We need a radio-controlled tracked firefighting robot that takes a water cannon where a crew can't stand: burning warehouses, tank farms, tunnels. A few industrial brigades will take the first ones. We want units in their hands this season, and we'll keep changing it as they teach us. Plan on 60 a year. Their own workshops must be able to service it with ordinary tools.

It has to pass a 900 mm doorway, be no more than 1.75 m long and 1.45 m high, and weigh under 250 kg dry. It crosses rough yards and loose hoses, climbs a 35° ramp and does 5 m/s on the flat. Give it 4 kW of drive power at 72 V (our chargers) and 1.6 hours of mixed work. It also drags 300 kg of charged hose on the level, which is 1,500 N on a 50 mm ISO 1103 tow ball. The truck feeds it through two 80 mm hoses with GB 12514.3 snap-in couplings: 50 L/s with 0.8 MPa at the cannon, and now and then 1.0 MPa. The operator wants a straight jet that reaches 60 m and a wide fog, aimed at least 40° to each side and up to 60° high, from our 2.4 GHz handset with a camera picture. At 1.0 MPa it must stand unanchored on level dry concrete at every aim the handset can command. With a flat battery, people must still be able to aim it and push it away. It needs a stop button on the machine. It lives outdoors in winter, so the water has to come out after use.

We're a normal small machinery firm: welding, machining and assembly in house, and suppliers for castings, forgings, sheet work, mouldings, gears, rubber, coatings and electronics.

## Design

**What the jet demands**

At 0.8 MPa water leaves at √(2 × 800,000 / 1,000) = 40 m/s, so 50 L/s pushes back with 2.0 kN. At 1.0 MPa flow and speed both rise by 12 %, and the push is 2.5 kN. That is the load that sizes the machine. The hose adds 1.5 kN at the ball.

I rate the robot at 205 kg dry. By estimate it comes nearer 227 kg, still to be weighed, so I check tipping with the lighter figure and climbing with the heavier.

**Staying upright**

The worst aim is far to the side and low. The tracks carry load out to y = 333 mm, and the jet's line crosses the elevation axis at z = 785 mm. At 45° of slew and 30° of elevation, the jet pushes sideways with 2,500 × cos 30° × sin 45° = 1,531 N, or 1,202 N m. Its downward part, 1,250 N, acts 432 mm inside the edge and gives back 540 N m. That leaves 662 N m. With 10 kg of water aboard, the weight holds 215 × 9.81 × 0.333 = 702 N m, and a cross slope of about 3° uses up the 40 N m between them. At 22° the jet would need 882 N m, and the robot would tip on the level.

So fixed stops end all travel, by motor or by hand, at 45° of slew and 35° of elevation. There the jet needs 1,137 − 619 = 517 N m, which leaves 185 N m. Switches end the powered range 5° inside the stops, at ±40° of slew and 40 to 70° of elevation. The 20.5 kg battery lies low in the belly, on 8 mm cross bars.

**Carrying water through both axes**

A barrel hung straight beside an elevation swivel would sit at least 176 mm off the slew axis, and at 35° of elevation the jet's level part would twist the turret with 2,048 × 0.176 = 360 N m. Instead a riser and a return bend lead the water out and back, so that the jet's line crosses both axes. The price is more pipe and a taller turret.

Up to the nozzle the turret's bore is 80 mm, which gives 10 m/s at 50 L/s. Its pipes are cored A356 sand castings with walls of at least 6 mm. Hoop stress at 1.0 MPa is 1.0 × 40 / 6 = 7 MPa.

Both swivels share their pieces. Water thrust on the 90 mm seal is 6.4 kN. A 61818 bearing rated at 22 kN static is drawn to take it with most of the jet's moment, about 9 kN together by estimate. But handbooks allow so light a series only a quarter of its rating as thrust, 5.5 kN, so a bearing made for thrust must replace it before release. A second thin bearing steadies the spigot.

**Aiming gear**

A steel worm drives a 56-tooth bronze wheel. Its lead angle is 4.4°, shallow enough to lock itself at a friction above 0.07, so no brake is drawn; its hold under a shaking jet is to be tested. The gearmotor gives 3.3 × 56 × 0.35 = 65 N m at 110 / 56 = 2 rpm, or 12°/s. The barrel needs some 15 N m by estimate; the rest is for seal drag, which must be measured. A knob and a handwheel turn the same worms without power.

On each axis two bolts turn with the spigot. Each first covers a switch, and 5° later meets a fixed block. The switches screw into tapped holes in this block, because nuts on its inner face would foul the stop.

The nozzle's fixed 120° baffle leaves a gap of about 1,320 mm². At 40 m/s and a discharge factor of 0.95 it passes 50 L/s. A sleeve slides 20 mm to change jet to fog; its 5 mm/s actuator takes 4 s.

**Pull at the tracks**

Each 2 kW motor gives 27 N m rated and 71 N m peak after its 3:1 planetary stage. Driving the track wheel directly, at 121.5 mm, two would pull only 1,170 N at peak: too little for the hose. A 13 to 54 tooth chain stage raises this to 108 and 286 N m, or 1,780 N rated and 4,700 N peak for the pair. It also lets the motors sit dry in the hull.

The hose needs about 1,680 N with rolling drag. A 35° ramp needs 227 × 9.81 × sin 35° = 1,277 N plus drag. Peak chain pull is 71 / 0.0265 = 2.7 kN.

A 16 N m brake on each rotor holds 16 × 3 × 54 / 13 / 0.1215 = 1,640 N a track, against the jet's 2,048 N on both.

**Running gear on a thin hull**

The hull's floor and sides are 1.5 mm steel, too soft to keep a chain drive in line. A 6 mm aluminium frame plate on each side is about 21 times as stiff in bending and locates motor, axle, posts and rocker. An outer arm carries the far ends of axle and jackshaft.

Four road wheels a side hang in pairs from two sprung arms, each with 43 mm of lift. The front idlers share a third sprung arm. Nylon wheels run inside a rubber track 130 mm wide, and two toothed nylon wheels drive it through its windows.

**Making sixty a year**

None of the pieces we make waits for a hard mould. The bought track may, since its windows and lugs must suit our wheels, so its supplier is settled first. Hull, boxes and guards are laser-cut and folded, with open bends. Plates are laser-cut, then fits and threads are machined. Shafts and posts are turned. Sand casting suits pipes, swivel housings and suspension arms, which need draft, core openings and milled faces. Patterns can be altered as the brigades report back.

**Bought parts, cables and hoses**

Tracks, chains, dampers, bearings, motors, brakes, battery, controllers, camera, radios, valves and hose couplings are bought. The hose couplings splay 28° to each side at the rear and meet in a cast fork.

A fuse and contactor guard the 72 V supply. The stop button drops a safety relay, which cuts the power of the contactor, the cannon's drives and the brake coils, so that the spring-applied brakes close; resetting it starts nothing. The cables to the turret hang in a tied loop with slack for the slew, and two keyed plugs join the whole cannon to the hull.

**Assembly and service**

Hull and bearers are welded, drilled in jigs and coated. Frame plates, suspension and motors follow, then drive wheels, tracks, chains and outer arms. Draw bolts set the chain first, then jack screws set the track. The cannon is built and pressure-tested on the bench, and lifts off after six side screws and two plugs. The lid slides out astern beneath its bearers.

Changing a track is the long job: guard, outer arm, chain, chain wheel and outer idler discs must come off.

**Check against the brief**

- Doorway: met, 796 mm over knobs and axle ends. Length: met, 1,548 mm. Height: met, 1,284 mm to the aerial.
- Mass: not shown until weighed, as the 227 kg estimate lies only 9 % under 250 kg.
- Speed: geared for 6.1 m/s; to be tested. Ramp: enough pull; grip and rough ground to be tested. Loose hoses: crossing them is to be tested. The belly is 68 mm up, so a charged 80 mm hose lying lengthwise between the tracks would rub it; the belly must be raised, unless the buyer only crosses hoses.
- Hose: rated pull exceeds the estimated need by only 6 %, so it is to be tested, and 1,500 N at 205 kg needs a friction of 0.75. Wet floors may not give it; ballast up to 250 kg would still ask for 0.61, so the tread must grip better.
- Power: met, 2 × 2 kW at 72 V. Run time: 3.24 kWh gives 1.6 h at a mean of 2.0 kW, but under 0.8 h at full power, with nothing kept for cold or ageing; the mean load is to be worked out, then tested. The buyer's chargers must end at 84 V for the 20 cells, which the buyer has yet to confirm.
- Flow, 60 m reach and fog: to be tested.
- Aim: met, up to 70° and ±40°, with nothing to spare to the sides, so each switch is set on the bench to trip no sooner. Powered aim below 40° is given up, and the 60 m reach must be tested from there. The barrel stows at 35°, still lower than the aerial. Under a 5 m roof a jet at 40°, leaving 1 m up, strikes the ceiling (5 − 1) / tan 40° = 4.8 m ahead. So tunnels and low halls are not yet served: a lower aim needs fold-out feet that also keep it from sliding, or a pressure limit, and the buyer is still to be asked which.
- Standing unanchored: by calculation it does not tip, 702 against 517 N m at the stops, but that takes the running gear as rigid, and its springs give; to be tested. Sliding needs a friction of 0.58 at 35° of elevation; to be tested. No rule holds back a hand on the crank, so the stops bind it as they bind the motor. Of the 185 N m to spare, a cross slope of 5°, where the handset is to warn, uses up about 40 × 5 / 3 = 67.
- Driving against the 1.0 MPa jet takes 2,048 N plus drag, above rated pull, so only briefly.
- Flat battery: a knob and a handwheel aim it, and a pull on the stern frees the brakes. The effort is to be tested, above all at the 50 mm slew knob, which must turn its gearmotor backwards; if it is too stiff, it needs a cranked wheel. Stop button: met.
- Draining: met. Two valves empty the lower pipes, and two plugs empty the turret. With one valve, and only the plug on the return bend, pools would stay: about 4 mm deep in the inlet fork and 12 mm by the elevation swivel. So the fork has a valve of its own, whose hole starts 4 mm up the 6° slope from the lowest point and leaves 4 × tan 6° = 0.4 mm. The second plug is a small one in the flange of the elevation swivel's spigot. With the barrel stowed it stands 5° from the lowest point, and leaves 40 × (1 − cos 5°) = 0.2 mm. The slew swivel shares the piece, and its plug stays shut.
- Fire and frost: not shown. Nylon wheels, tracks and cables have no heat shield or spray, and nothing is rated for a tank farm's vapours; how hot, how long and which zones, the buyer must say. The pack must not be charged below 0 °C, so it needs a heater or a warm place.
- Connections: met, with two 80 mm snap-in couplings, a 50 mm ball, and a 2.4 GHz radio with a camera; pairing with the handset is to be tested.
- Ordinary tools: met for tracks, chains and wheels, with hexagon and socket screws. New bearings need a press.
- Sixty a year: the chosen processes suit it; the shop hours for each robot are still to be counted. First units this season hang on the track's delivery date, to be settled with its supplier.

design.py (build123d, millimetres) builds the pieces and their assembly, and ends with product, the parts list, where each made piece names the folder of its shop programs. Part 1 of 5:

FILE: design.py
"""Tracked firefighting robot with an electric water and foam monitor.

x runs forward from the rear of the tracks, z up; -y is the robot's right side.
Places in the side view are (x, z); the stations of the running gear count outward from the centre plane.
"""
import functools
import math

from build123d import *


def polar(at, length, angle):
    return (at[0] + length * math.cos(math.radians(angle)), at[1] + length * math.sin(math.radians(angle)))


def turn_about(at, point, angle):
    return polar(at, math.dist(at, point), bearing_to(at, point) + angle)


def bearing_to(a, b):
    return math.degrees(math.atan2(b[1] - a[1], b[0] - a[0]))


# ---- Standard parts
PITCH = {3: 0.5, 4: 0.7, 5: 0.8, 6: 1, 8: 1.25, 10: 1.5, 12: 1.75, 16: 2}
CLEAR = {3: 3.4, 4: 4.5, 5: 5.5, 6: 6.6, 8: 9, 10: 11, 16: 17}
CAP_HEAD = {3: (5.5, 2.5), 4: (7, 3), 5: (8.5, 4), 6: (10, 5), 8: (13, 6), 10: (16, 8)}  # ISO 4762: head, key
BUTTON_HEAD = {4: (7.6, 2.2, 2.5), 5: (9.5, 2.75, 3), 6: (10.5, 3.3, 4), 8: (14, 4.4, 5), 10: (17.5, 5.5, 6)}  # ISO 7380
BEARINGS = {6002: (15, 32, 9), 6004: (20, 42, 12), 6201: (12, 32, 10), 6204: (20, 47, 14)}
TIGHT, TIGHT_IN_NYLON, TIGHT_BUSH = 0.02, 0.08, 0.06  # interference of outer rings (N6 seats) and bushes; each stops on a shoulder
PLAIN_WASHER, SLIDE_WASHER = (8.4, 16, 1.6), (10.5, 20, 2)  # ISO 7089, M8 and M10
HEX_HEAD = {6: (10, 4), 8: (13, 5.3), 10: (16, 6.4)}  # ISO 4017: across flats, height
HEAVY_WASHER = (8.4, 21, 4)  # DIN 7349, M8
PAD_WASHER = (6.4, 12, 1.6)  # ISO 7089, M6
SUNK_HEAD = {10: (22.4, 6)}  # ISO 10642: head, key
LOCK_NUT, LOW_LOCK_NUT = (16, 24, 14.8, 19.6), (16, 24, 10.5, 16)  # M16 with nylon insert, and to DIN 985: thread, across flats, hexagon, height
WELD_NUT = (17, 8, 12.5)  # DIN 929 M10: across flats, height, pilot
GLAND_D = 16
KEY_W, KEY_L, KEY_SINK = 6, 25, 3.5  # DIN 6885 A 6 x 6 x 25
CORD, GROOVE_W, GROOVE_DEEP = 3, 4, 2.4  # O-rings, squeezed a fifth
PLAY = 0.5  # end play of bushed pivots

# ---- Hull
HULL_Y, WALL = 175, 1.5  # half width, sheet
HULL_IN = HULL_Y - WALL
STERN_X, BOW_X, CORNER, LAP = 105, 1415, 30, 16
BELLY_Z, CHINE_Z, DECK_Z, NOSE_Z = 68, 320, 575, 508
BELLY_X = (320, 1225)
GLACIS_X = 1265
GLACIS_FALL = (DECK_Z - NOSE_Z) / (BOW_X - GLACIS_X)
DECK_T, GASKET_T, LID_T, LID_LIP = 3, 3, 2, 13
LID_GAP, LID_BOSS_D, LID_BOSS_NECK = 2, 11, 9  # the lid seats on the bosses' collars, with its foam squeezed by a third
LID_Z = DECK_Z + DECK_T + LID_GAP
HATCH_X, HATCH_Y = (160, 1238), 148
LID_SCREWS = [(165 + 175 * k, y) for k in range(7) for y in (-161, 161)] + [(135, y) for y in (-55, 55)] + [(1250, y) for y in (-80, 0, 80)]
BOSS_Z, BOSS_D, BOSS_NECK, BOSS_HEAD = 558, 20, 14, 4
BEARER_X, DOUBLER = (254, 592, 952), (64, 50, 4)
LIFTING_X, LIP_SLOT = (508, 1130), (45, 5)  # tapped points for lifting eyes, plugged by screws; the slots in the lid's lip over them
MONITOR_SOCKET_AT, PLUG_L = (461, 552), 34
LAMP_D, LAMP_Y, STERN_LAMP_Z, BOW_LAMP_Z = 52, 92, 510, 450
STOP_AT, ISOLATOR_AT, SOCKET_AT, RESET_AT, PULL_AT, PANEL_D = (-95, 382), (95, 402), (0, 465), (-95, 440), (95, 352), 22  # (y, z) on the stern
METER_AT = (0, 525)  # the charge meter, in a hole like the lamps'
TUBE_D, TUBE_WALL, STUB_D, STUB_SCREW_Y, STUB_IN = 32, 4, 25, 135, 115  # cross tubes
TUBE_END = HULL_Y - 0.5  # they pass through the hull's sides, and end short of the frame plates
STUB_SOCKET = TUBE_END - STUB_IN + 3
BAR_W, BAR_T, BAR_HOLE_Y = 25, 8, 110  # cross bars under pack and tray
PACK_X, PACK = 905, (270, 290, 240)
PACK_Z = BELLY_Z + WALL + BAR_T
TRAY_X, TRAY_Z, TRAY = 465, 422, (470, 286, 4)
BAR_AT = [(PACK_X + s * (PACK[0] / 2 + 12), PACK_Z) for s in (-1, 1)] + [(TRAY_X + s * (TRAY[0] - BAR_W) / 2, TRAY_Z) for s in (-1, 1)]
HITCH_X, HITCH_T, HITCH_BAR = 64, 10, (96, 50, 30)

# ---- Monitor bearers
BEARER_Z, BEARER, RAIL, RAIL_Y, TUBE_T = 588, 30, 25, 40, 2
BOSS_Y, SHIM = HULL_Y + BOSS_HEAD, (24, 20, 3)  # the frame drops over the hull with this gap a side, which shims fill
TAB_Y, TAB_W, TAB_T, TAB_BELOW, TAB_HOLE = BOSS_Y + SHIM[2], 36, 5, 15, 11
REAR_TAB_Z = 630
BASE_X, BASE = 696, (172, 156, 8)
FOOT_Z = BEARER_Z + RAIL + BASE[2]
FOOT_HOLES = [(BASE_X + x, y) for x in (-68, 68) for y in (-64, 64)]

# ---- Side plates
PLATE_Y, PLATE_T, PLATE_FLANGE = 387, 3, 28
MID_X, PLATE_FOOT = 727, 178
PLATE_REAR, PLATE_PEAK, PLATE_FRONT, PLATE_KINK = (60, 407), (MID_X, 628), (1460, 500), (1460, 400)
PLATE_HEEL, PLATE_TOE = 169, 1345
NOTCH_HALF, NOTCH_TOP, NOTCH_R = 150, 321, 40
PORT_Z, PORT_D = 478, 132
SLOT_W, SLOT_L, SLOT_PITCH, SLOT_LEAN, SLOT_Z, SLOT_FIRST, SLOTS = 27, 164, 72, 60, 344, 130, (6, 8)
KNOB_D, KNOB_H, KNOB_FLOOR, KNOB_BORE, KNOB_PLUG_T, SEAT_D = 44, 11, 3, 21, 2, 84
PLATE_BEND = PLATE_T + 1
PLATE_FOLDS = [polar(PLATE_REAR, PLATE_BEND + PLATE_T, bearing_to(PLATE_REAR, PLATE_PEAK) - 90), (MID_X, PLATE_PEAK[1] - PLATE_BEND - PLATE_T), (PLATE_FRONT[0], PLATE_FRONT[1] - PLATE_BEND - PLATE_T)]
PLATE_STAY, PLATE_STAY_END, FLANGE_SCREW_Y = (20, 5), PLATE_Y - 10, PLATE_Y - 20
PLATE_STAYS = [(0, 590), (0, 345), (2, 480), (2, 645)]  # the fold's far end, and the distance from the peak

# ---- Running gear: side view
DRIVE_AT, DRIVE_R, DRIVE_TURN = (148, 141), 118, 170
ARM_SLOPE, CHAIN_CENTRES = 24, 425
MOTOR_AT = polar(DRIVE_AT, CHAIN_CENTRES, ARM_SLOPE)
ROCKER_AT, ROCKER_SPAN, ROCKER_DROP, ROCKER_SWING = (MID_X, 266), 147, 156, 15
PAIR_AT = [(MID_X + s * ROCKER_SPAN, ROCKER_AT[1] - ROCKER_DROP) for s in (-1, 1)]
PAIR_HALF, PAIR_DROP, PAIR_SWING = 84, 32, 18  # the middle wheels stay 4 apart at the worst swing
ROAD_R, UPPER_AT = 55, (MID_X, 472)
ROAD_AT = [(x + s * PAIR_HALF, z - PAIR_DROP) for x, z in PAIR_AT for s in (-1, 1)]
IDLER_R, IDLER_AT = 92, [(1340, 115), (1440, 282)]
CRANK_AT, EAR_AT, CRANK_SWING = (1150, 232), (1160, 352), (-5, 10)  # the idlers swing about this pivot without stretching the track
DAMPER_L = 264  # eye to eye, standing
DAMPER_TOP = [polar(PAIR_AT[0], DAMPER_L, 73), polar(PAIR_AT[1], DAMPER_L, 107), polar(EAR_AT, DAMPER_L, 178)]
DAMPER_FOOT = [*PAIR_AT, EAR_AT]
ROCKER_STROKE = [math.dist(turn_about(ROCKER_AT, PAIR_AT[0], -ROCKER_SWING), DAMPER_TOP[0]) - DAMPER_L, 0]
CRANK_STROKE = [math.dist(turn_about(CRANK_AT, EAR_AT, a), DAMPER_TOP[2]) - DAMPER_L for a in CRANK_SWING[::-1]]
FRAME_BOLTS = [(353, 150), (250, 245), (205, 370), (870, 215), (960, 315), (1215, 280), (1355, 370)]
SPARE_HOLES = [(340, 165), (339, 147), (371, 163), (398, 170)]
SLIDE_T, SLIDE_HALF, SLIDE_FOOT, SLIDE_EAR, SLIDE_TRAVEL = 12, 54.5, -118, (-46, -30), (-45, 20)
SLIDE_BOLT, JACK_X, JACK_L = (38, -80), DAMPER_TOP[1][0] - MID_X, 90
SLIDE_BOLTS = [(MID_X + s * SLIDE_BOLT[0], UPPER_AT[1] + SLIDE_BOLT[1]) for s in (-1, 1)]


def on_arm(along, across=0):
    return polar(polar(DRIVE_AT, along, ARM_SLOPE), across, ARM_SLOPE + 90)


ARM_POSTS = [(210, 10), (320, -10)]  # along and across the rear arm
POST_AT = [on_arm(*p) for p in ARM_POSTS]
KNOB_AT = [POST_AT[0], (1082, 280)]
ARM_TIP, ARM_TIP_HALF, AXLE_SLOT, AXLE_THREAD = 70, 20, 8, 26
TUG_T, TUG_TAIL, BLOCK_AT, BLOCK_L, BLOCK_HOLE = 10, 42, -63, 14, 12

# ---- Running gear: stations
FRAME_T = 6
FRAME_Y = HULL_Y + FRAME_T
TRACK_Y, TRACK_W, CARCASS, TREAD, LUG_H, LUGS = 270, 130, 10, 13, 33, 39
LUG_LANE = (27, 47)  # two rows of lugs guide the track on all its wheels
BAND_W, BAND_T = 60, 17  # the track's thicker middle, which carries the road wheels and has the drive windows
TREAD_TIP, TREAD_SWEEP = 26, 44  # a tread bar's crest, and how far the bar sweeps back from the middle to the edge; its flanks slope at 45 degrees
WINDOWS, WINDOW_W, WINDOW_PLAY = 3 * LUGS, 24, 0.4  # each window is a rack's gap, with this play on both flanks
STAR_TEETH, STAR_TOOTH, STAR_TOOTH_H, STAR_TOOTH_W, PRESSURE_ANGLE = 26, 13, 9, 20, 20  # involute teeth: thickness at the cords, height, width of the pair
STAR_T, STAR_LANE, STAR_SLEEVE_D, STAR_WEB, STAR_RING = 35, 28, 14, 10, 16  # the star wheels carry the track to within 2 of its edges
HUB_D, HUB_FLANGE, HUB_PCD, HUB_IN = 62, 122, 100, 213
CHAIN_Y, TOOTH_T = 348.5, 7  # the chain runs 5 outside the track's edge, so that nothing can press the rubber onto it
CHAIN_WHEEL_T, CHAIN_WHEEL_WEB = 8, 100
HUB_OUT = CHAIN_Y + TOOTH_T / 2
ARM_Y, ARM_T = 360, 10
ARM_OUT = ARM_Y + ARM_T
TIE_D, TIE_HALF = 35, HULL_Y - TUG_T
AXLE_ENDS = (TIE_HALF - 24, ARM_OUT + TUG_T + LOW_LOCK_NUT[3] + 2)
ROCKER_HALF, ROCKER_T, ROCKER_HEAD_T = 62, 18, 8
ROAD_W, CARRIER_LANE, CARRIER_T, PIN_D, SPIGOT_D = 50, 27, 8, 16, 12
STOP_R, STOP_D, STOP_HEAD = 23, 8, (10, 8)
EYE_W, POST_D, SHORT_COLLAR = 53, 30, 11
PILOT_D, PILOT_L, POST_FLATS, POST_WASHER_D, POST_THREAD = 18, FRAME_T - 0.5, (27, 12), 28, 30
CRANK_HALF, IDLER_HALF = 44, 45
DAMPER_Y = [TRACK_Y, TRACK_Y, FRAME_Y + SHORT_COLLAR + EYE_W / 2 + PLAY / 2]
STAY_Y, STAY_T = TRACK_Y + (EYE_W + PLAY) / 2, 6
WASHER_T = 4

# ---- Chain drive: ISO 606 08B-1
CHAIN_P, ROLLER, LINKS, WHEEL_TEETH, PINION_TEETH, PINION_L = 12.7, 8.51, 102, 54, 13, 28
MOTOR_D, MOTOR_L, MOTOR_PCD, MOTOR_PILOT, MOTOR_BORE, PLANETARY = 170, 112, 110, 60, 19, 3  # a geared motor, and its ratio
BRAKE_D, BRAKE_L, BRAKE_PCD = 128, 48.4, 112
LEVER_Z, LEVER_R, LEVER_SWING, PULL_STROKE = 30, 125, 7, 30  # the brakes' hand release: its pivot, the arm of its wire, its swing, and the pull on the stern
SEAL_D, HOUSING_D, HOUSING_PILOT, HOUSING_PCD = 35, 90, 56, 74

# ---- Waterway
BORE_R, PIPE_R, FLANGE_R, FLANGE_T, FLANGE_PCD = 40, 46, 71, 12, 130
SLEW_X, SLEW_Z, INLET_Z, TIGHT_R = 680, 745, 670, 60
INLET_KINK, INLET_SLOPE, INLET_SOCKET, INLET_L, COUPLING_OUT = 520, 6, 48, 62, 112
FORK_AT, FORK_SPLAY, FORK_L, FORK_R, FORK_BORE_R = 45, 28, 132, 52, 45  # the twin inlet: crotch, each branch's angle and length
INLET_AT = polar((INLET_KINK, INLET_Z), INLET_SOCKET, 180 - INLET_SLOPE)
RISER_Z, RISER_R = 975, 90
PAD_Z, PAD_ENDS, PAD_T = 1096, (56, 112), 28  # the upper box stands on this web of the riser
LIFT_AT, AIM = (820, 785), 35
AIM_LOW, AIM_TOP, SLEW_SWING = 40, 70, 40  # where the limit switches end the motors' travel
LOOP_R = math.dist((SLEW_X, RISER_Z), LIFT_AT) / 2
LOOP_SLOPE = bearing_to((SLEW_X, RISER_Z), LIFT_AT)
GAUGE_Y, GAUGE_SLOPE, GAUGE_SEAT = -165, 24, 64
GRIP_AT, GRIP_LEAN, GRIP_RAKE = (655, -168, 1060), 55, 8  # the grip's foot; it leans out to the right, and a little aft
GRIP_BOSS, GRIP_BOSS_T, GRIP_BOSS_Z = (138, 182), 45, 1078
PLUG_UP, PLUG_SEAT = 56, 172
DRAIN_X, DRAIN_SEAT, DRAIN_THREAD, DRAIN_BORE = 548, 56, (16, 1.5, 12), 14.5  # on the base elbow's left, level with the floor of its bore
FORK_DRAIN_X, FORK_DRAIN_SEAT = 22, 58  # under the inlet fork, just behind the step in its bore

# ---- Swivel, the same for slew and elevation: stations along its axis from the upstream flange
SPIGOT_R, RACE_R, RACE_W, CHAMBER_R = 45, 53, 8, 59
MAIN_R, MAIN_W, SHOULDER_R = 57.5, 13, 47.5  # a 61818 takes the water's thrust and most of the jet's moment: 9.1 kN against its 22
SEAL_FLANGE_T, RACES, HOUSING_END, SPIGOT_FLANGE, SWIVEL_L = 10, (26, 66), 88, 90, 104
WET_RING, DUST_RING, FACE_RING_R = 11, 84, 46.3
LIP_GAP = 0.3  # the lips beside both O-rings stay clear of the spigot when the jet tilts it in its bearings
WORM_Z, WORM_M, WORM_TEETH, WORM_D, WORM_HELIX, WORM_LEAD, WORM_L, WHEEL_W = 52, 2, 56, 26, 4.4, 6.3, 38, 20
WORM_WHEEL_R = WORM_M * WORM_TEETH / math.cos(math.radians(WORM_HELIX)) / 2
WORM_X = WORM_WHEEL_R + WORM_D / 2
WORM_BOX, WORM_BOX_R, WORM_PCD, SHAFT_D, WORM_ENDS = 60, 26, 42, 12, (-114, 92)
SPUR_M, SPUR_TEETH, SPUR_W, SPUR_L = 1.5, 38, 10, 20
GEARMOTOR_X = WORM_X + SPUR_M * SPUR_TEETH
GEAR_PLATE_T, GEAR_CASE_R, GEAR_COVER_H, GEARMOTOR_PCD, GEARMOTOR_PILOT = 8, 35, 31, 44, 32
LIMIT_X, LIMIT_SEAT, LIMIT_Y, LIMIT_TURN, LIMIT_PAD = 88, 79, 9, 17, (-12, 42)
# Angles from the limit block's middle: its two switches; a limit bolt as it trips its switch, and as it meets the block
SWITCH_ANGLE, TRIP_ANGLE, STOP_ANGLE = 12, 17, 12
LIFT_Y = -TIGHT_R - FLANGE_T - SWIVEL_L  # the elevation swivel's upstream face
LOOP_Y = LIFT_Y - FLANGE_T - 4
WORM_SLOPE = 19
SLEW_CLOCK, LIFT_CLOCK = 90, 90 - WORM_SLOPE - AIM  # how each spigot stands in its housing
FLAG_ANGLES = [[LIMIT_TURN + s * (SLEW_SWING + TRIP_ANGLE) - SLEW_CLOCK for s in (-1, 1)], [LIMIT_TURN + a - LIFT_CLOCK for a in (AIM_LOW - AIM - TRIP_ANGLE, AIM_TOP - AIM + TRIP_ANGLE)]]
FLAG_Z = 96.5
SPIGOT_DRAIN = 130  # the angle of the plug in a spigot's flange: lowest on the elevation swivel with the barrel stowed, and clear of the flange screws
ROD_ENDS, LUG_AT, LUG_T = (-324, -115), -238, 24  # along the elevation worm

# ---- Nozzle: stations along the jet from the elevation axis
NOZZLE_AT, NOZZLE_R, NOZZLE_PCD, NOZZLE_STEP, NOZZLE_LIP = 140, 62, 110, 212, 284
NOZZLE_HOLES = [polar((0, 0), NOZZLE_PCD / 2, 90 + s * a) for a in (35, 110) for s in (-1, 1)]  # where a driver passes the bend
BARREL_R, THROAT_R, VANE_L, STEM_R = 40, 29, 16, 8
BAFFLE_R, BAFFLE_RIM, FOG_ANGLE = 33, NOZZLE_LIP + 9, 120  # the gap of 1320 mm2 passes 50 L/s at 0.8 MPa
SLEEVE_STROKE, SLEEVE_R, RING_R, RING_AT, RING_T, MOUTH_R, MOUTH_AT = 20, 47, 84, 268, 16, 63, 307
ACTUATOR_OFF, ACTUATOR_FLAT, ACTUATOR_HOLES, SLEEVE_LUG_T = 100, 58, [(n, y) for n in (166, 196) for y in (-15, 15)], 14
GUIDE_AT, GUIDE_W, GUIDE_T = (234, 274.5), 6.3, 1.5  # PTFE strips carry the sleeve; it would jam only at a friction of 0.2
FLUTES, FLUTE_W, FLUTE_R, FLUTE_DEEP = 24, 6, 52, 12
SLEEVE_LUG_AT, LUG_SPLAY, LUG_FACET, GREASE_AT = NOZZLE_STEP + SLEEVE_STROKE + 1, 28, 56.5, 252

# ---- Boxes and boards
BOX_T, BOX_INSET, BOX_SKIRT, BOX_SCREW_Z = 2, 4, 3, 13
SEAL_LIP, SEAL_GRIP, SEAL_BACK, SEAL_GAP = 2, 4, 3, 2  # the edge seal's lips and back, and the gap that the back is squeezed into
BOX_LUG_T, BOX_LUG_L = 10, 16
LOWER_BOX_AT, LOWER_BOX = (390, 0, 768), (172, 140, 112)
UPPER_BOX_AT, UPPER_BOX, PAD_HOLES = (660, -72, PAD_Z), (124, 150, 108), (-68, -100)
AERIAL_AT, STUB_AERIAL_AT, CAMERA_Z, CAMERA_D = (16, -30), (23, 30), 52, 22
ELBOW_AERIAL_AT, AERIAL_ELBOW, AERIAL_WHIP = (36, 92), 30, 100  # on the lower cover's left wall, where the handwheel's crank passes it by 12
BOX_SCREW_IN = 22
UPPER_GLAND = (20, 18)  # (x, z) on the upper cover's right wall
SADDLE_X, SADDLE_COLLAR = (394, 450), (22, 10)
ROCKER_SWITCH_AT = (27, 78)
BOARD, BOARD_HOLES, STANDOFF_L = (110, 80, 2), [(x, y) for x in (-50, 50) for y in (-35, 35)], 12
SOCKETS, PLUG_H = [(15 * k - 37.5, y) for y in (31, -31) for k in range(6)], 11  # keyed plugs along both edges of a board
LOWER_BOARD_AT, TRAY_BOARD_AT = (-22, 0), (-150, -80)
BOARD_PLATE_X, BOARD_PLATE = -5, (146, 100, 6)
GLANDS = [(-46, 22), (-16, 22), (16, 22), (46, 22), (-46, 52), (46, 52)]  # (y, z) on the lower box's front
# Units on the tray: middle, case, distance between the two screws
TRAY_UNITS = {"Motor controller": ([(120, -62), (120, 62)], (160, 104, 56), 176), "Contactor": ([(-25, -100)], (50, 46, 72), 66), "Fuse holder": ([(-25, -35)], (60, 30, 30), 74),
              "Converter 24 V": ([(-50, 85)], (110, 76, 38), 126), "Converter 12 V": ([(-165, 60)], (56, 46, 22), 70),
              "Charge diode": ([(-160, -2)], (44, 26, 24), 60), "Precharge resistor": ([(-25, -133)], (50, 16, 16), 62),
              "Safety relay": ([(-168, 113)], (64, 40, 48), 76), "Monitor fuse": ([(-4, 15)], (36, 24, 30), 48)}


# ---------------------------------------------------------------- sketches and features that many pieces share
def outline(*corners):
    """A face through corners (x, y), or (x, y, radius)."""
    with BuildSketch() as sketch:
        with BuildLine():
            Polyline(*[c[:2] for c in corners], close=True)
        make_face()
        for c in corners:
            if len(c) > 2 and c[2]:
                fillet(sketch.vertices().sort_by_distance((*c[:2], 0))[0], c[2])
    face = sketch.sketch.face()
    return face if face.normal_at().Z > 0 else -face


def section(*corners):
    """Half a section about z through (r, z), or (r, z, chamfer); a negative chamfer is a radius."""
    points = []
    for before, c, after in zip(corners[-1:] + corners[:-1], corners, corners[1:] + corners[:1]):
        if len(c) > 2 and c[2] > 0:
            points += [polar(c[:2], c[2], bearing_to(c, other)) for other in (before, after)]
        else:
            points.append((*c[:2], -c[2]) if len(c) > 2 else c)
    return Plane.XZ * outline(*points)


def turned(*corners):
    with BuildPart() as part:
        revolve(section(*corners), Axis.Z)
    return part.part


def strip(line, t, r):
    """The section of a sheet that lies on the left of a line, bent at its corners to the inside radius r."""
    ways = [bearing_to(a, b) for a, b in zip(line, line[1:])]
    right, left = [], []
    for p, a, b in zip(line, ways[:1] + ways, ways + ways[-1:]):
        turn = (b - a + 180) % 360 - 180
        radii = (0, 0) if abs(turn) < 1e-6 else (r + t, r) if turn > 0 else (r, r + t)
        right.append((*p, radii[0]))
        left.append((*polar(p, t / math.cos(math.radians(turn / 2)), a + turn / 2 + 90), radii[1]))
    return outline(*right, *left[::-1])


def flange(a, b, up, t, r, height):
    """The section of a square bend and its leg on the sheet's edge from a to b, which lies in the outer face; the sheet is on the left, seen from up."""
    along = (Vector(b) - Vector(a)).normalized()
    plane = Plane(a, x_dir=along.cross(Vector(up)), z_dir=-along)
    return plane * strip([(-1, 0), (r + t, 0), (r + t, height)], t, r), Vector(b) - Vector(a)


def face_at(at, way, x_dir=None):
    """A place on a face that looks along way."""
    return Location(Plane(at, x_dir=x_dir, z_dir=way))


def drill(places, d, depth=None):
    """Holes from these places down their z; a blind one ends in the drill's point."""
    tool = Solid.revolve(section((0, 1), (d / 2, 1), (d / 2, -depth), (0, -depth - 0.3 * d)), 360, Axis.Z) if depth else Solid.make_cylinder(d / 2, 400, Plane((0, 0, -200)))
    with Locations(*places):
        add(tool, mode=Mode.SUBTRACT)


def pierce(places, d, depth):
    """Flat-ended holes from these places down their z: counterbores, and holes through one wall."""
    with Locations(*places):
        add(Solid.make_cylinder(d / 2, depth + 1, Plane((0, 0, -depth))), mode=Mode.SUBTRACT)


def tap(places, m, depth):
    """Blind threads, drilled three pitches deeper."""
    pierce(places, m, depth)
    drill(places, round(m - PITCH[m], 1), depth + 3 * PITCH[m])


def countersink(places, m):
    r = SUNK_HEAD[m][0] / 2
    with Locations(*places):
        add(Solid.make_cone(0, r, r, Plane((0, 0, -r))), mode=Mode.SUBTRACT)


def blend(casting, feature, r=3):
    """Adds a boss or pad to a casting, with a fillet where they meet."""
    add(feature)
    fillet(casting.edges(Select.NEW), r)


def ring_of(d, count, start=0, z=0):
    return [(*polar((0, 0), d / 2, start + k * 360 / count), z) for k in range(count)]


def underside(points):
    return [face_at(p, (0, 0, -1)) for p in points]


def keyseat(r, z, w=KEY_W, sink=KEY_SINK, length=KEY_L):
    """The closed seat of a parallel key, on the +x side of a shaft."""
    with BuildSketch(Plane.YZ.offset(r - sink)) as seat:
        with Locations((0, z)):
            SlotOverall(length + 0.1, w, rotation=90)
    extrude(seat.sketch, 2 * sink, mode=Mode.SUBTRACT)


def face_groove(z, way):
    """The groove of a flange's O-ring; way is the side that the face looks to."""
    a, b, floor = FACE_RING_R - GROOVE_W / 2, FACE_RING_R + GROOVE_W / 2, z - way * GROOVE_DEEP
    revolve(section((a, z), (b, z), (b, floor), (a, floor)), Axis.Z, mode=Mode.SUBTRACT)


def gear_face(module, teeth, pitch_r, backlash):
    """Involute teeth of 20 degrees, one of them on +x."""
    pressure = math.atan(math.tan(math.radians(20)) * 2 * pitch_r / (module * teeth))
    base, root, tip = pitch_r * math.cos(pressure), pitch_r - 1.25 * module, pitch_r + module
    involute = lambda a: math.tan(a) - a
    half = lambda r: math.degrees(math.pi / 2 / teeth - backlash / 2 / pitch_r + involute(pressure) - involute(math.acos(min(base / r, 1))))
    edges = []
    for k in range(teeth):
        at = lambda r, side, n=k: polar((0, 0), r, n * 360 / teeth + side * half(r))
        edges += [Edge.make_three_point_arc(at(root, -1), at(pitch_r, -1), at(tip, -1)), Edge.make_line(at(tip, -1), at(tip, 1)),
                  Edge.make_three_point_arc(at(tip, 1), at(pitch_r, 1), at(root, 1)), Edge.make_line(at(root, 1), at(root, -1, k + 1))]
    return Face(Wire(edges))


def chain_radius(teeth):
    return CHAIN_P / 2 / math.sin(math.pi / teeth)


def sprocket_face(teeth):
    """ISO 606 teeth, a gap on +x."""
    r, seat, tip, edges = chain_radius(teeth), 0.51 * ROLLER, chain_radius(teeth) + 3.2, []
    land = math.degrees(0.7 / tip)
    for k in range(teeth):
        a, step = k * 360 / teeth, 360 / teeth
        at = lambda side, middle=a: polar(polar((0, 0), r, middle), seat, middle + 180 + side * (60 - 45 / teeth))
        tips = [polar((0, 0), tip, a + step / 2 + s * land) for s in (-1, 1)]
        edges += [Edge.make_three_point_arc(at(1), polar((0, 0), r - seat, a), at(-1)), Edge.make_line(at(-1), tips[0]), Edge.make_line(*tips), Edge.make_line(tips[1], at(1, a + step))]
    return Face(Wire(edges))


# ---------------------------------------------------------------- hull: 1.5 mm steel, seam-welded
KEEL = [(STERN_X, CHINE_Z), (STERN_X + CORNER + 3, CHINE_Z), (BELLY_X[0], BELLY_Z), (BELLY_X[1], BELLY_Z), (BOW_X - CORNER - 3, CHINE_Z), (BOW_X, CHINE_Z)]
SHEER = [(STERN_X, DECK_Z), (GLACIS_X, DECK_Z), (BOW_X, NOSE_Z)]
MOTOR_SCREWS = [polar(MOTOR_AT, MOTOR_PCD / 2, 45 + 90 * k) for k in range(4)]
POST_FEET = [*POST_AT, *DAMPER_TOP, KNOB_AT[1]]


def hull_plan(half, grow=0):
    rear, front = STERN_X - grow, BOW_X + grow
    return outline((rear, CORNER - HULL_Y), (rear + half - HULL_Y + CORNER, -half), (front - half + HULL_Y - CORNER, -half), (front, CORNER - HULL_Y),
                   (front, HULL_Y - CORNER), (front - half + HULL_Y - CORNER, half), (rear + half - HULL_Y + CORNER, half), (rear, HULL_Y - CORNER))


def make_hull_side():
    rear, front = STERN_X + CORNER, BOW_X - CORNER
    with BuildPart() as side:
        extrude(outline((rear, DECK_Z), (rear, CHINE_Z), KEEL[1], (*KEEL[2], 2 * WALL), (*KEEL[3], 2 * WALL), KEEL[4], (front, CHINE_Z), (front, NOSE_Z + CORNER * GLACIS_FALL), (*SHEER[1], DECK_T)), WALL)
        drill(FRAME_BOLTS + SLIDE_BOLTS, WELD_NUT[2] + 0.2)  # these holes lie behind the frame plate
        drill(POST_FEET, POST_WASHER_D + 2)
        drill(MOTOR_SCREWS, CLEAR[8])
        drill([ROCKER_AT, CRANK_AT], TUBE_D + 0.2)
        drill([MOTOR_AT], MOTOR_PILOT + 2)
        drill([(x, BOSS_Z) for x in BEARER_X + LIFTING_X], BOSS_NECK + 0.2)
        drill([MONITOR_SOCKET_AT], GLAND_D + 0.3)
    return side.part


def make_hull_floor():
    with BuildPart() as floor:
        extrude(Plane.XZ * strip(KEEL, WALL, WALL), HULL_IN, both=True)
        extrude(hull_plan(HULL_IN), DECK_Z, mode=Mode.INTERSECT)
    return floor.part


KNEE = CORNER - WALL


def end_wall(height):
    """Stern and bow: a wall on x = 0 with chamfered corners, which laps inside the hull's sides."""
    extrude(strip([(KNEE + LAP, HULL_IN), (KNEE, HULL_IN), (0, HULL_Y - CORNER), (0, CORNER - HULL_Y), (KNEE, -HULL_IN), (KNEE + LAP, -HULL_IN)], WALL, WALL), height)


def on_wall(points):
    return [face_at((0, y, z - CHINE_Z - WALL), (-1, 0, 0)) for y, z in points]


def make_stern():
    with BuildPart() as stern:
        end_wall(DECK_Z - CHINE_Z - WALL)
        pierce(on_wall([(-LAMP_Y, STERN_LAMP_Z), (LAMP_Y, STERN_LAMP_Z), METER_AT]), LAMP_D + 0.4, 3)
        pierce(on_wall([STOP_AT, ISOLATOR_AT, SOCKET_AT, RESET_AT, PULL_AT]), PANEL_D + 0.3, 3)
    return stern.part


def make_bow():  # between their bends, its corners rise with the glacis
    height, start, end = NOSE_Z - CHINE_Z - WALL, WALL, math.hypot(KNEE, KNEE) - WALL
    top = height + (end - start) * math.cos(math.radians(45)) * GLACIS_FALL
    with BuildPart() as bow:
        end_wall(top)
        for s in (-1, 1):
            corner = Plane((0, s * (HULL_Y - CORNER), 0), x_dir=(1, s, 0), z_dir=(s, -1, 0))
            extrude(corner * outline((-HULL_IN, height), (start, height), (end, top), (-HULL_IN, top)), HULL_IN, both=True, mode=Mode.SUBTRACT)
        pierce(on_wall([(s * LAMP_Y, BOW_LAMP_Z) for s in (-1, 1)]), LAMP_D + 0.4, 3)
    return bow.part


def hatch():
    return outline(*[(x, y, 15) for x, y in ((HATCH_X[0], -HATCH_Y), (HATCH_X[1], -HATCH_Y), (HATCH_X[1], HATCH_Y), (HATCH_X[0], HATCH_Y))])


def make_deck():
    with BuildPart() as deck:
        extrude(Plane.XZ * strip(SHEER, DECK_T, DECK_T), HULL_Y, both=True)
        for end, inboard, fall in ((SHEER[0], CORNER, 0), (SHEER[2], -CORNER, GLACIS_FALL)):
            sheet, knee = Plane((end[0], 0, end[1]), x_dir=(1, 0, -fall), z_dir=(fall, 0, 1)), inboard * math.hypot(1, fall)
            for s in (-1, 1):
                extrude(sheet * outline((0, s * (HULL_Y - CORNER)), (knee, s * HULL_Y), (0, s * HULL_Y)), 2 * DECK_T, both=True, mode=Mode.SUBTRACT)
        extrude(hatch(), 2 * DECK_Z, mode=Mode.SUBTRACT)
        drill([(x, y, DECK_Z) for x, y in LID_SCREWS], LID_BOSS_NECK + 0.2)
    return deck.part


def make_lid_boss():  # blind, so that no water follows the screw
    with BuildPart() as boss:
        revolve(section((0, -14), (LID_BOSS_NECK / 2, -14, 0.5), (LID_BOSS_NECK / 2, 0), (LID_BOSS_D / 2, 0), (LID_BOSS_D / 2, LID_GAP, 0.3), (0, LID_GAP)), Axis.Z)
        tap([(0, 0, LID_GAP)], 5, 10)
    return boss.part


def lid_plan(half, rear):
    return outline((rear, CORNER - HULL_Y), (STERN_X + CORNER, -half), (GLACIS_X - 3, -half), (GLACIS_X - 3, half), (STERN_X + CORNER, half), (rear, HULL_Y - CORNER))


def make_lid_gasket():
    with BuildPart() as gasket:
        extrude(lid_plan(HULL_Y - 2, STERN_X + 2), GASKET_T)
        extrude(hatch(), GASKET_T, mode=Mode.SUBTRACT)
        drill(LID_SCREWS, LID_BOSS_D + 1)
    return gasket.part


def make_lid():  # it has no lip in front, and slides out astern under the bearers
    half, rear, front, relief = HULL_Y - 1, STERN_X + 1, GLACIS_X - 3, 1
    rim = [(front, -half), (STERN_X + CORNER, -half), (rear, CORNER - HULL_Y), (rear, HULL_Y - CORNER), (STERN_X + CORNER, half), (front, half)]
    with BuildPart() as lid:
        extrude(lid_plan(half, rear), LID_T)
        for a, b in zip(rim, rim[1:]):
            face, way = flange((*polar(a, relief, bearing_to(a, b)), LID_T), (*polar(b, relief, bearing_to(b, a)), LID_T), (0, 0, -1), LID_T, LID_T, LID_LIP)
            extrude(face, way.length, way.normalized())
        with Locations(*[(x, s * (half + LIP_SLOT[1] / 2), LID_T) for x in LIFTING_X for s in (-1, 1)]):
            Box(LIP_SLOT[0], LIP_SLOT[1], 2 * LIP_SLOT[1], mode=Mode.SUBTRACT)
        drill(LID_SCREWS, 6.4)
    return lid.part


def make_weld_boss():
    with BuildPart() as boss:
        revolve(section((4, -9), (BOSS_NECK / 2, -9, 0.5), (BOSS_NECK / 2, 0), (BOSS_D / 2, 0), (BOSS_D / 2, BOSS_HEAD, 0.5), (4, BOSS_HEAD)), Axis.Z)  # M8
    return boss.part


def make_boss_doubler():  # leads the jet's side force, or a sling's pull, from a boss into the deck
    (wide, high, thick), top = DOUBLER, DECK_Z - BOSS_Z
    with BuildPart() as doubler:
        extrude(outline((-wide / 2, top - high, 10), (wide / 2, top - high, 10), (wide / 2, top), (-wide / 2, top)), thick)
        drill([(0, 0)], BOSS_NECK + 0.2)
    return doubler.part


def make_cross_tube():  # welded from inside; both tubes are then reamed and drilled in one jig, at the frame plate's centres
    with BuildPart() as tube:
        Cylinder(TUBE_D / 2, 2 * TUBE_END)
        Cylinder(TUBE_D / 2 - TUBE_WALL, 2 * TUBE_END, mode=Mode.SUBTRACT)
        pierce([face_at((0, 0, s * TUBE_END), (0, 0, s)) for s in (-1, 1)], STUB_D, STUB_SOCKET)
        pierce([face_at((TUBE_D / 2, 0, s * STUB_SCREW_Y), (1, 0, 0)) for s in (-1, 1)], CLEAR[6], 8)
    return tube.part


def make_cross_bar():
    with BuildPart() as bar:
        Box(BAR_W, 2 * HULL_IN, BAR_T, align=(Align.CENTER, Align.CENTER, Align.MAX))
        drill([(0, s * BAR_HOLE_Y) for s in (-1, 1)], 6)  # M6
    return bar.part


def make_hitch_bracket():
    front = STERN_X + CORNER - HITCH_X
    with BuildPart() as bracket:
        extrude(outline((-24, -26, 12), (front, -80, 4), (front, 80, 4), (-24, 26, 12)), HITCH_T)
        drill([(0, 0)], CLEAR[16])
    return bracket.part


def make_hitch_bar():
    with BuildPart() as bar:
        with Locations((STERN_X - HITCH_X - PLAY, 0, 0)):
            Box(*HITCH_BAR, align=(Align.MAX, Align.CENTER, Align.MIN))
        drill([(0, 0)], CLEAR[16])
        drill([(-38, 0)], 13)  # takes the shackle of the hose strap
    return bar.part


def make_tray():
    with BuildPart() as tray:
        extrude(outline(*[(x * TRAY[0] / 2, y * TRAY[1] / 2, 8) for x, y in ((-1, -1), (1, -1), (1, 1), (-1, 1))]), TRAY[2])
        drill([(x - TRAY_X, s * BAR_HOLE_Y) for x, _ in BAR_AT[2:] for s in (-1, 1)], CLEAR[6])
        drill([(x + s * span / 2, y) for places, _, span in TRAY_UNITS.values() for x, y in places for s in (-1, 1)], 4)  # M4
        drill([(TRAY_BOARD_AT[0] + x, TRAY_BOARD_AT[1] + y) for x, y in BOARD_HOLES], 3)  # M3
        drill([(-55, 15)], 40)  # cable way
    return tray.part


# ---------------------------------------------------------------- bearers of the monitor: square tube, welded
def square_tube(size, length):
    with BuildPart() as tube:
        with BuildSketch():
            RectangleRounded(size, size, 3)
            RectangleRounded(size - 2 * TUBE_T, size - 2 * TUBE_T, 3 - TUBE_T, mode=Mode.SUBTRACT)
        extrude(amount=length / 2, both=True)
    return tube.part


def make_bearer():
    return square_tube(BEARER, 2 * (TAB_Y + TAB_T))


def make_rear_bearer():
    return square_tube(BEARER, 2 * TAB_Y)


def make_rear_rail():
    return square_tube(RAIL, BEARER_X[1] - BEARER_X[0] - BEARER)


def make_front_rail():
    return square_tube(RAIL, BEARER_X[2] - BEARER_X[1] - BEARER)


def bearer_tab(top):
    """Its hole is drilled in the welded frame, and leaves the screw 1.5 of float."""
    with BuildPart() as tab:
        extrude(outline((-TAB_W / 2, -TAB_BELOW, 8), (TAB_W / 2, -TAB_BELOW, 8), (TAB_W / 2, top - BOSS_Z, 4), (-TAB_W / 2, top - BOSS_Z, 4)), TAB_T)
        drill([(0, 0)], TAB_HOLE)
    return tab.part


def make_bearer_tab():
    return bearer_tab(BEARER_Z)


def make_rear_tab():
    return bearer_tab(REAR_TAB_Z)


def make_tab_shim():  # pushed in over the loose screw; it is also cut 0.5, 1 and 2 thick, and stacked to the gap as welded
    with BuildPart() as shim:
        with BuildSketch():
            RectangleRounded(*SHIM[:2], 2)
            with Locations((-SHIM[0] / 2, 0)):
                SlotCenterToCenter(SHIM[0], CLEAR[8], mode=Mode.SUBTRACT)
        extrude(amount=SHIM[2])
    return shim.part


def make_base_plate():
    with BuildPart() as plate:
        with BuildSketch():
            RectangleRounded(*BASE[:2], 8)
        extrude(amount=BASE[2])
        drill([(x - BASE_X, y) for x, y in FOOT_HOLES], CLEAR[8])
    return plate.part


# ---------------------------------------------------------------- side plates
def stay_seats(over=0):
    """Where the stays lie under the plate's flanges, and the direction of the flange's normal there."""
    seats = []
    for end, distance in PLATE_STAYS:
        along = bearing_to(PLATE_FOLDS[1], PLATE_FOLDS[end])
        up = along + (90 if end else -90)
        seats.append((polar(polar(PLATE_FOLDS[1], distance, along), PLATE_BEND + over, up), up))
    return seats


def make_plate_stay():  # holds the plate's top edge off the track
    with BuildPart() as stay:
        with Locations((0, HULL_Y - FLANGE_SCREW_Y, 0)):
            Box(PLATE_STAY[0], PLATE_STAY_END - HULL_Y, PLATE_STAY[1], align=(Align.CENTER, Align.MIN, Align.MAX))
        drill([(0, 0)], 6)  # M6
    return stay.part


def make_right_side_plate():
    rear, peak, front = PLATE_FOLDS
    with BuildPart() as plate:
        extrude(outline(rear, (PLATE_HEEL, PLATE_FOOT, 4), (MID_X - NOTCH_HALF, PLATE_FOOT, 4), (MID_X, NOTCH_TOP, NOTCH_R), (MID_X + NOTCH_HALF, PLATE_FOOT, 4), (PLATE_TOE, PLATE_FOOT, 4), (*PLATE_KINK, 4), front, peak), -PLATE_T)
        for a, b in ((rear, peak), (peak, front)):
            face, way = flange((*polar(a, 1.5, bearing_to(a, b)), 0), (*polar(b, 1.5, bearing_to(b, a)), 0), (0, 0, -1), PLATE_T, PLATE_BEND, PLATE_FLANGE)
            extrude(face, way.length, way.normalized())
        with BuildSketch():
            for way, count in zip((-1, 1), SLOTS):
                with Locations(*[(MID_X + way * (SLOT_FIRST + k * SLOT_PITCH), SLOT_Z) for k in range(count)]):
                    SlotOverall(SLOT_L, SLOT_W, rotation=way * SLOT_LEAN)
        extrude(amount=-PLATE_T, mode=Mode.SUBTRACT)
        drill([(MID_X, PORT_Z)], PORT_D)
        drill(KNOB_AT, CLEAR[10])
        pierce([face_at((*at, FLANGE_SCREW_Y - PLATE_Y), polar((0, 0), 1, up)) for at, up in stay_seats(PLATE_T)], CLEAR[6], PLATE_T + 1)
    return plate.part


def make_left_side_plate():
    with BuildPart() as plate:
        add(make_right_side_plate())
        mirror(about=Plane.XY, mode=Mode.REPLACE)
    return plate.part


def make_plate_knob():
    with BuildPart() as knob:
        revolve(section((CLEAR[10] / 2, 0), (KNOB_D / 2, 0), (KNOB_D / 2, KNOB_H, -8), (KNOB_BORE / 2, KNOB_H), (KNOB_BORE / 2, KNOB_FLOOR), (CLEAR[10] / 2, KNOB_FLOOR)), Axis.Z)
    return knob.part


def collar(bore, outside, length, edge=0.5):
    with BuildPart() as ring:
        revolve(section((bore / 2, 0, edge), (outside / 2, 0, edge), (outside / 2, length, edge), (bore / 2, length, edge)), Axis.Z)
    return ring.part


def make_plate_seat():
    return collar(CLEAR[10], SEAT_D, PLATE_Y - PLATE_T - ARM_OUT, 1)


# ---------------------------------------------------------------- track frame and drive
def axle_slot(at=Location()):
    """The rear axle's slot and the threads for its draw block."""
    with BuildSketch() as slot:
        with Locations(at):
            SlotCenterToCenter(2 * AXLE_SLOT, 16.4)
    extrude(slot.sketch, ARM_T, mode=Mode.SUBTRACT)
    drill([at * Pos(BLOCK_AT, s * BLOCK_HOLE) for s in (-1, 1)], 5)  # M5


FRAME_TOP = 395
FRAME_WINDOWS = [[(400, 187), (560, 187), (620, 245), (520, 240)], [(905, 187), (1100, 187), (1100, 235), (1040, 235), (1020, 275), (905, 275)],
                 [(235, 280), (420, 290), (420, 365), (235, 365)], [(1245, 290), (1330, 290), (1330, 365), (1200, 365), (1200, 315)]]


def make_frame_plate():  # the seats of motor, posts and rocker stub are cut in one set-up, so that the jackshaft's bearings line up
    tip = [(*on_arm(-ARM_TIP, s * ARM_TIP_HALF), 6) for s in (1, -1)]
    with BuildPart() as plate:
        extrude(outline(*tip, (295, 150, 20), (315, 120, 12), (385, 120, 12), (400, 135, 20), (1130, 135, 40), (1240, 262, 30), (1340, 262, 15), (1380, 325, 15), (1380, FRAME_TOP, 15),
                        (835, FRAME_TOP, 30), (775, 525, 25), (679, 525, 25), (619, FRAME_TOP, 30), (180, FRAME_TOP, 15), (180, 255, 30)), FRAME_T)
        for window in FRAME_WINDOWS:
            extrude(outline(*[(*p, 8) for p in window]), FRAME_T, mode=Mode.SUBTRACT)
        drill(FRAME_BOLTS + SLIDE_BOLTS, CLEAR[10])
        drill(SPARE_HOLES, 6)
        drill(POST_FEET, PILOT_D)
        drill(MOTOR_SCREWS, CLEAR[8])
        drill([MOTOR_AT], MOTOR_PILOT)
        drill([ROCKER_AT], STUB_D)
        drill([CRANK_AT], STUB_D + 0.4)
        axle_slot(Location((*DRIVE_AT, 0), (0, 0, ARM_SLOPE)))
    return plate.part


def make_rear_arm():
    end = CHAIN_CENTRES + 46
    with BuildPart() as arm:
        extrude(outline((-ARM_TIP, -ARM_TIP_HALF, 6), (160, -52, 100), (end, -46, 44), (end, 46, 44), (160, 52, 100), (-ARM_TIP, ARM_TIP_HALF, 6)), ARM_T)
        axle_slot()
        drill(ARM_POSTS, PILOT_D)
        drill([(CHAIN_CENTRES, 0)], HOUSING_PILOT)
        drill([(CHAIN_CENTRES + x, y) for x, y, _ in ring_of(HOUSING_PCD, 3)], 6)  # M6
    return arm.part


PILOT_R = PILOT_D / 2 - 0.02


def post_blank(profile, m, depth, pilot=PILOT_L):
    """A post that stands on z = 0 with a pilot below; its profile runs from the foot's rim to the tip, where it is tapped."""
    tip = profile[-1][1]
    with BuildPart() as blank:
        revolve(section((0, -pilot), (PILOT_R, -pilot, 0.5), (PILOT_R, 0), (POST_D / 2, 0, 0.5), *profile, (0, tip)), Axis.Z)
        tap(underside([(0, 0, -pilot)]), 10, POST_THREAD)
        tap([(0, 0, tip)], m, depth)
    return blank.part


def with_flats(blank):
    """Two flats at a post's foot, for the spanner."""
    with BuildPart() as post:
        add(blank)
        with Locations(*[(s * (POST_FLATS[0] / 2 + 2), 0, 0) for s in (-1, 1)]):
            Box(4, POST_D, POST_FLATS[1], align=(Align.CENTER, Align.CENTER, Align.MIN), mode=Mode.SUBTRACT)
    return post.part


def arm_post_blank():
    shoulder = ARM_Y - FRAME_Y
    return post_blank([(POST_D / 2, shoulder, 0.5), (PILOT_R, shoulder), (PILOT_R, shoulder + ARM_T - 0.5, 0.5)], 10, POST_THREAD)


def make_arm_post():
    return with_flats(arm_post_blank())


def plate_post_blank():
    return post_blank([(POST_D / 2, ARM_OUT - FRAME_Y, 0.5)], 10, 25)


def make_plate_post():
    return with_flats(plate_post_blank())


def make_post_washer():
    return collar(10.5, POST_WASHER_D, WASHER_T, 0.3)


def make_axle_tie():  # joins both rear axles into one beam
    with BuildPart() as tie:
        revolve(section((0, 0), (TIE_D / 2, 0, 0.5), (TIE_D / 2, 2 * TIE_HALF, 0.5), (0, 2 * TIE_HALF)), Axis.Z)
        tap([(0, 0, 2 * TIE_HALF), *underside([(0, 0, 0)])], 16, 28)
    return tie.part


def make_tug_eye():
    with BuildPart() as eye:
        with BuildSketch():
            Circle(19)
            add(outline((-TUG_TAIL, -7, 3), (-8, -17), (-8, 17), (-TUG_TAIL, 7, 3)))
        extrude(amount=TUG_T)
        drill([(0, 0)], 16.5)
        tap([face_at((-TUG_TAIL, 0, TUG_T / 2), (-1, 0, 0))], 6, 26)
    return eye.part

def make_draw_block():
    with BuildPart() as block:
        Box(BLOCK_L, 2 * ARM_TIP_HALF, TUG_T, align=(Align.CENTER, Align.CENTER, Align.MIN))
        drill([(0, s * BLOCK_HOLE) for s in (-1, 1)], CLEAR[5])
        drill([face_at((0, 0, TUG_T / 2), (1, 0, 0))], CLEAR[6])
    return block.part


def make_rear_axle():  # a stud in the tie, whose nut clamps plates, spacers and inner rings; stations as on the robot
    (a, d), b, c = AXLE_ENDS, FRAME_Y + 1, ARM_Y - 1
    with BuildPart() as axle:
        revolve(section((0, a), (8, a, 1.5), (8, b), (9.99, b, 0.7), (9.99, c, 0.7), (8, c), (8, d, 1.5), (0, d)), Axis.Z)  # M16 ends
    return axle.part


def axle_spacer(length):
    """A nose for the inner ring, and a body that bridges the slot"""
    with BuildPart() as spacer:
        revolve(section((10.1, 0, 0.3), (13.5, 0), (13.5, 1.5), (19, 1.5, 0.5), (19, length, 0.5), (10.1, length, 0.3)), Axis.Z)
    return spacer.part


def make_inner_axle_spacer():
    return axle_spacer(HUB_IN - FRAME_Y)


def make_outer_axle_spacer():
    return axle_spacer(ARM_Y - HUB_OUT)


def make_drive_hub():
    a, b, seat = TRACK_Y - STAR_LANE, TRACK_Y + STAR_LANE, BEARINGS[6204]
    r = (seat[1] - TIGHT) / 2
    with BuildPart() as hub:
        revolve(section((r, HUB_IN, 0.5), (HUB_D / 2 - 0.03, HUB_IN, 1), (HUB_D / 2 - 0.03, a), (HUB_FLANGE / 2, a), (HUB_FLANGE / 2, a + 14), (27, a + 14), (27, b - 14), (HUB_FLANGE / 2, b - 14), (HUB_FLANGE / 2, b),
                        (HUB_D / 2 - 0.03, b), (HUB_D / 2 - 0.03, HUB_OUT, 1), (r, HUB_OUT, 0.5), (r, HUB_OUT - seat[2]), (20, HUB_OUT - seat[2]), (20, HUB_IN + seat[2]), (r, HUB_IN + seat[2])), Axis.Z)
        drill(ring_of(HUB_PCD, 4, 0, TRACK_Y), 8)  # M8
    return hub.part


def make_hub_sleeve():
    return collar(20.2, 26, HUB_OUT - HUB_IN - 2 * BEARINGS[6204][2])


def make_shaft_spacer():
    return collar(20.2, 27, ARM_Y - HUB_OUT)


def star_gap():
    """What is milled out between two teeth, on +x: involute flanks, and a round root under the running face."""
    pitch_r, tip = DRIVE_R + cord_depth(), DRIVE_R + STAR_TOOTH_H
    involute = lambda a: math.tan(a) - a
    roll = lambda r: involute(math.acos(pitch_r * math.cos(math.radians(PRESSURE_ANGLE)) / r))
    flank = lambda r, side: polar((0, 0), r, side * (180 / STAR_TEETH - math.degrees(STAR_TOOTH / 2 / pitch_r + roll(pitch_r) - roll(r))))
    with BuildSketch() as gap:
        with BuildLine():
            flanks = [ThreePointArc(*[flank(r, side) for r in (tip + 1, (tip + DRIVE_R) / 2, DRIVE_R)]) for side in (-1, 1)]
            TangentArc(flanks[0] @ 1, flanks[1] @ 1, tangent=flanks[0] % 1)
            Line(flanks[0] @ 0, flanks[1] @ 0)
        make_face()
    return gap.sketch


STAR_MIDDLE, STAR_LAND, STAR_SIDE, STAR_RIM = [y - STAR_LANE for y in (PLAY, STAR_TOOTH_W / 2, ROAD_W / 2, LUG_LANE[1] + 1)]
STAR_GAP_DEEP = STAR_LAND - STAR_MIDDLE + PLAY  # the gaps run out into the land beside the teeth


def star_wheel_blank():
    tip, groove, ring, seat, web = DRIVE_R + STAR_TOOTH_H, DRIVE_R - LUG_H - 3, DRIVE_R - STAR_RING, HUB_FLANGE / 2 + PLAY, STAR_SIDE - STAR_WEB
    with BuildPart() as blank:
        revolve(section((HUB_D / 2 + 0.1, STAR_T, 0.5), (DRIVE_R, STAR_T, 2), (DRIVE_R, STAR_RIM, 2), (groove, STAR_RIM), (groove, STAR_SIDE), (DRIVE_R, STAR_SIDE, 2), (DRIVE_R, STAR_LAND), (tip, STAR_LAND), (tip, STAR_MIDDLE),
                        (ring, STAR_MIDDLE, 1), (ring, web), (seat, web, 1), (seat, 0), (HUB_D / 2 + 0.1, 0, 1)), Axis.Z)
    return blank.part


def make_star_wheel():  # two meet in the track's middle as its sprocket; a row of lugs runs in the groove, with 1 of play, and the rim carries the track's edge
    gap = star_gap()
    with BuildPart() as star:
        add(star_wheel_blank())
        with BuildSketch(Plane.XY.offset(STAR_MIDDLE)):
            with PolarLocations(0, STAR_TEETH):
                add(gap)
        extrude(amount=STAR_GAP_DEEP, mode=Mode.SUBTRACT)
        drill(ring_of(HUB_PCD, 4), STAR_SLEEVE_D)
    return star.part


def make_star_sleeve():  # takes the screw's clamp force past the nylon
    return collar(8.5, STAR_SLEEVE_D - 0.1, STAR_T, 0.3)


def make_chain_wheel_ring():
    with BuildPart() as ring:
        Cylinder(HUB_FLANGE / 2, CHAIN_Y - TOOTH_T / 2 - TRACK_Y - STAR_LANE - STAR_T, align=(Align.CENTER, Align.CENTER, Align.MIN))
        drill([(0, 0)], HUB_D + 0.4)
        drill(ring_of(HUB_PCD, 4), CLEAR[8])
    return ring.part


def make_chain_wheel():
    with BuildPart() as wheel:
        extrude(sprocket_face(WHEEL_TEETH), TOOTH_T / 2, both=True)
        Cylinder(CHAIN_WHEEL_WEB, CHAIN_WHEEL_T - TOOTH_T / 2, align=(Align.CENTER, Align.CENTER, Align.MIN))
        with BuildSketch() as windows:
            Circle(CHAIN_WHEEL_WEB - 9)
            Circle(46, mode=Mode.SUBTRACT)
            with PolarLocations(0, 4):
                add(outline((0, -24), (52, -21), (70, -13), (95, -13), (95, 13), (70, 13), (52, 21), (0, 24)), mode=Mode.SUBTRACT)
            fillet(windows.vertices(), 6)
        extrude(amount=TOOTH_T, both=True, mode=Mode.SUBTRACT)
        drill([(0, 0)], HUB_D)
        drill(ring_of(HUB_PCD, 4), CLEAR[8])
    return wheel.part


JACK_IN, JACK_SHOULDER, JACK_OUT = HULL_IN - 36, HUB_OUT - PINION_L, ARM_Y + BEARINGS[6204][2] - 0.5
KEY_STATIONS = [JACK_IN + 17, JACK_SHOULDER + PINION_L / 2]


def make_jackshaft():  # stations as on the robot
    with BuildPart() as shaft:
        revolve(section((0, JACK_IN), (MOTOR_BORE / 2 - 0.01, JACK_IN, 1), (MOTOR_BORE / 2 - 0.01, HULL_IN - 2), (11, HULL_IN - 2), (12.5, HULL_Y), (12.5, JACK_SHOULDER, 0.5), (10, JACK_SHOULDER), (10, JACK_OUT, 0.7), (0, JACK_OUT)), Axis.Z)
        tap([(0, 0, JACK_OUT)], 8, 18)
        keyseat(MOTOR_BORE / 2, KEY_STATIONS[0])
        keyseat(10, KEY_STATIONS[1])
    return shaft.part


def make_bearing_housing():
    d, w = BEARINGS[6204][1] - TIGHT, BEARINGS[6204][2]
    with BuildPart() as housing:
        revolve(section((d / 2, 0, 0.5), (HOUSING_PILOT / 2 - 0.03, 0, 0.7), (HOUSING_PILOT / 2 - 0.03, ARM_T), (HOUSING_D / 2, ARM_T), (HOUSING_D / 2, ARM_T + 8, 1), (20.5, ARM_T + 8, 0.5), (20.5, w), (d / 2, w)), Axis.Z)
        drill(ring_of(HOUSING_PCD, 3), CLEAR[6])
    return housing.part


def make_end_washer():
    return collar(8.5, 26, WASHER_T, 0.3)


def make_pivot_washer():
    return collar(10.5, 34, WASHER_T, 0.3)


# ---------------------------------------------------------------- suspension
BUSH_FLANGE, PAIR_FLANGE = 1.5, 1
STUB_ENDS = [TRACK_Y + half + BUSH_FLANGE + PLAY / 2 for half in (ROCKER_HALF + ROCKER_T, CRANK_HALF)]


def stub_axle(end):
    """Stations as on the robot: a spigot in the cross tube, a collar on the frame plate, a journal"""
    r, shoulder = STUB_D / 2 - 0.03, 2 * TRACK_Y - end
    with BuildPart() as stub:
        revolve(section((0, STUB_IN), (r, STUB_IN, 1), (r, FRAME_Y), (17, FRAME_Y, 0.5), (17, shoulder, 0.5), (r, shoulder), (r, end, 1), (0, end)), Axis.Z)
        tap([(0, 0, end)], 10, 22)
        drill([face_at((0, 0, STUB_SCREW_Y), (1, 0, 0))], 6)  # M6
    return stub.part


def make_rocker_stub():
    return stub_axle(STUB_ENDS[0])


def make_idler_stub():
    return stub_axle(STUB_ENDS[1])


# The rocker is a scissor: two arms on one stub, each on its own damper. An arm is two plates, one of each kind, whose heads are halved into those of the other arm.
ROCKER_HEAD_R, ROCKER_TAPER, ROCKER_TOE, ROCKER_HEEL, ROCKER_SLOT, LAP_GAP = 42, 3, 30, 22, (48, 178, 18), 2.5
ROCKER_SEAT, PIN_SINK = 13, 8  # thickness under the pin screw's head; depth of the pin's seat


def rocker_outline(way, grow=0):
    """An arm about its pivot; way is the side that its foot lies on."""
    x, y, r = way * (ROCKER_SPAN + ROCKER_TOE + grow), -ROCKER_DROP - ROCKER_HEEL - grow, ROCKER_HEAD_R + grow
    along = bearing_to((0, 0), (way * ROCKER_SPAN, -ROCKER_DROP))
    flank = lambda s, length: polar(polar((0, 0), r, along + s * (90 - ROCKER_TAPER)), length, along - s * ROCKER_TAPER)
    with BuildSketch() as arm:
        with BuildLine():
            ThreePointArc(flank(1, 0), polar((0, 0), -r, along), flank(-1, 0))
            Polyline(flank(-1, 0), flank(-1, 2 * ROCKER_SPAN), flank(1, 2 * ROCKER_SPAN), flank(1, 0))
        make_face()
        add(outline((x, y), (-x, y), (-x, -y), (x, -y)), mode=Mode.INTERSECT)
        fillet(arm.vertices().filter_by(lambda v: v.Y < -2 * r), 18)
    face = arm.sketch.face()
    return face if face.normal_at().Z > 0 else -face
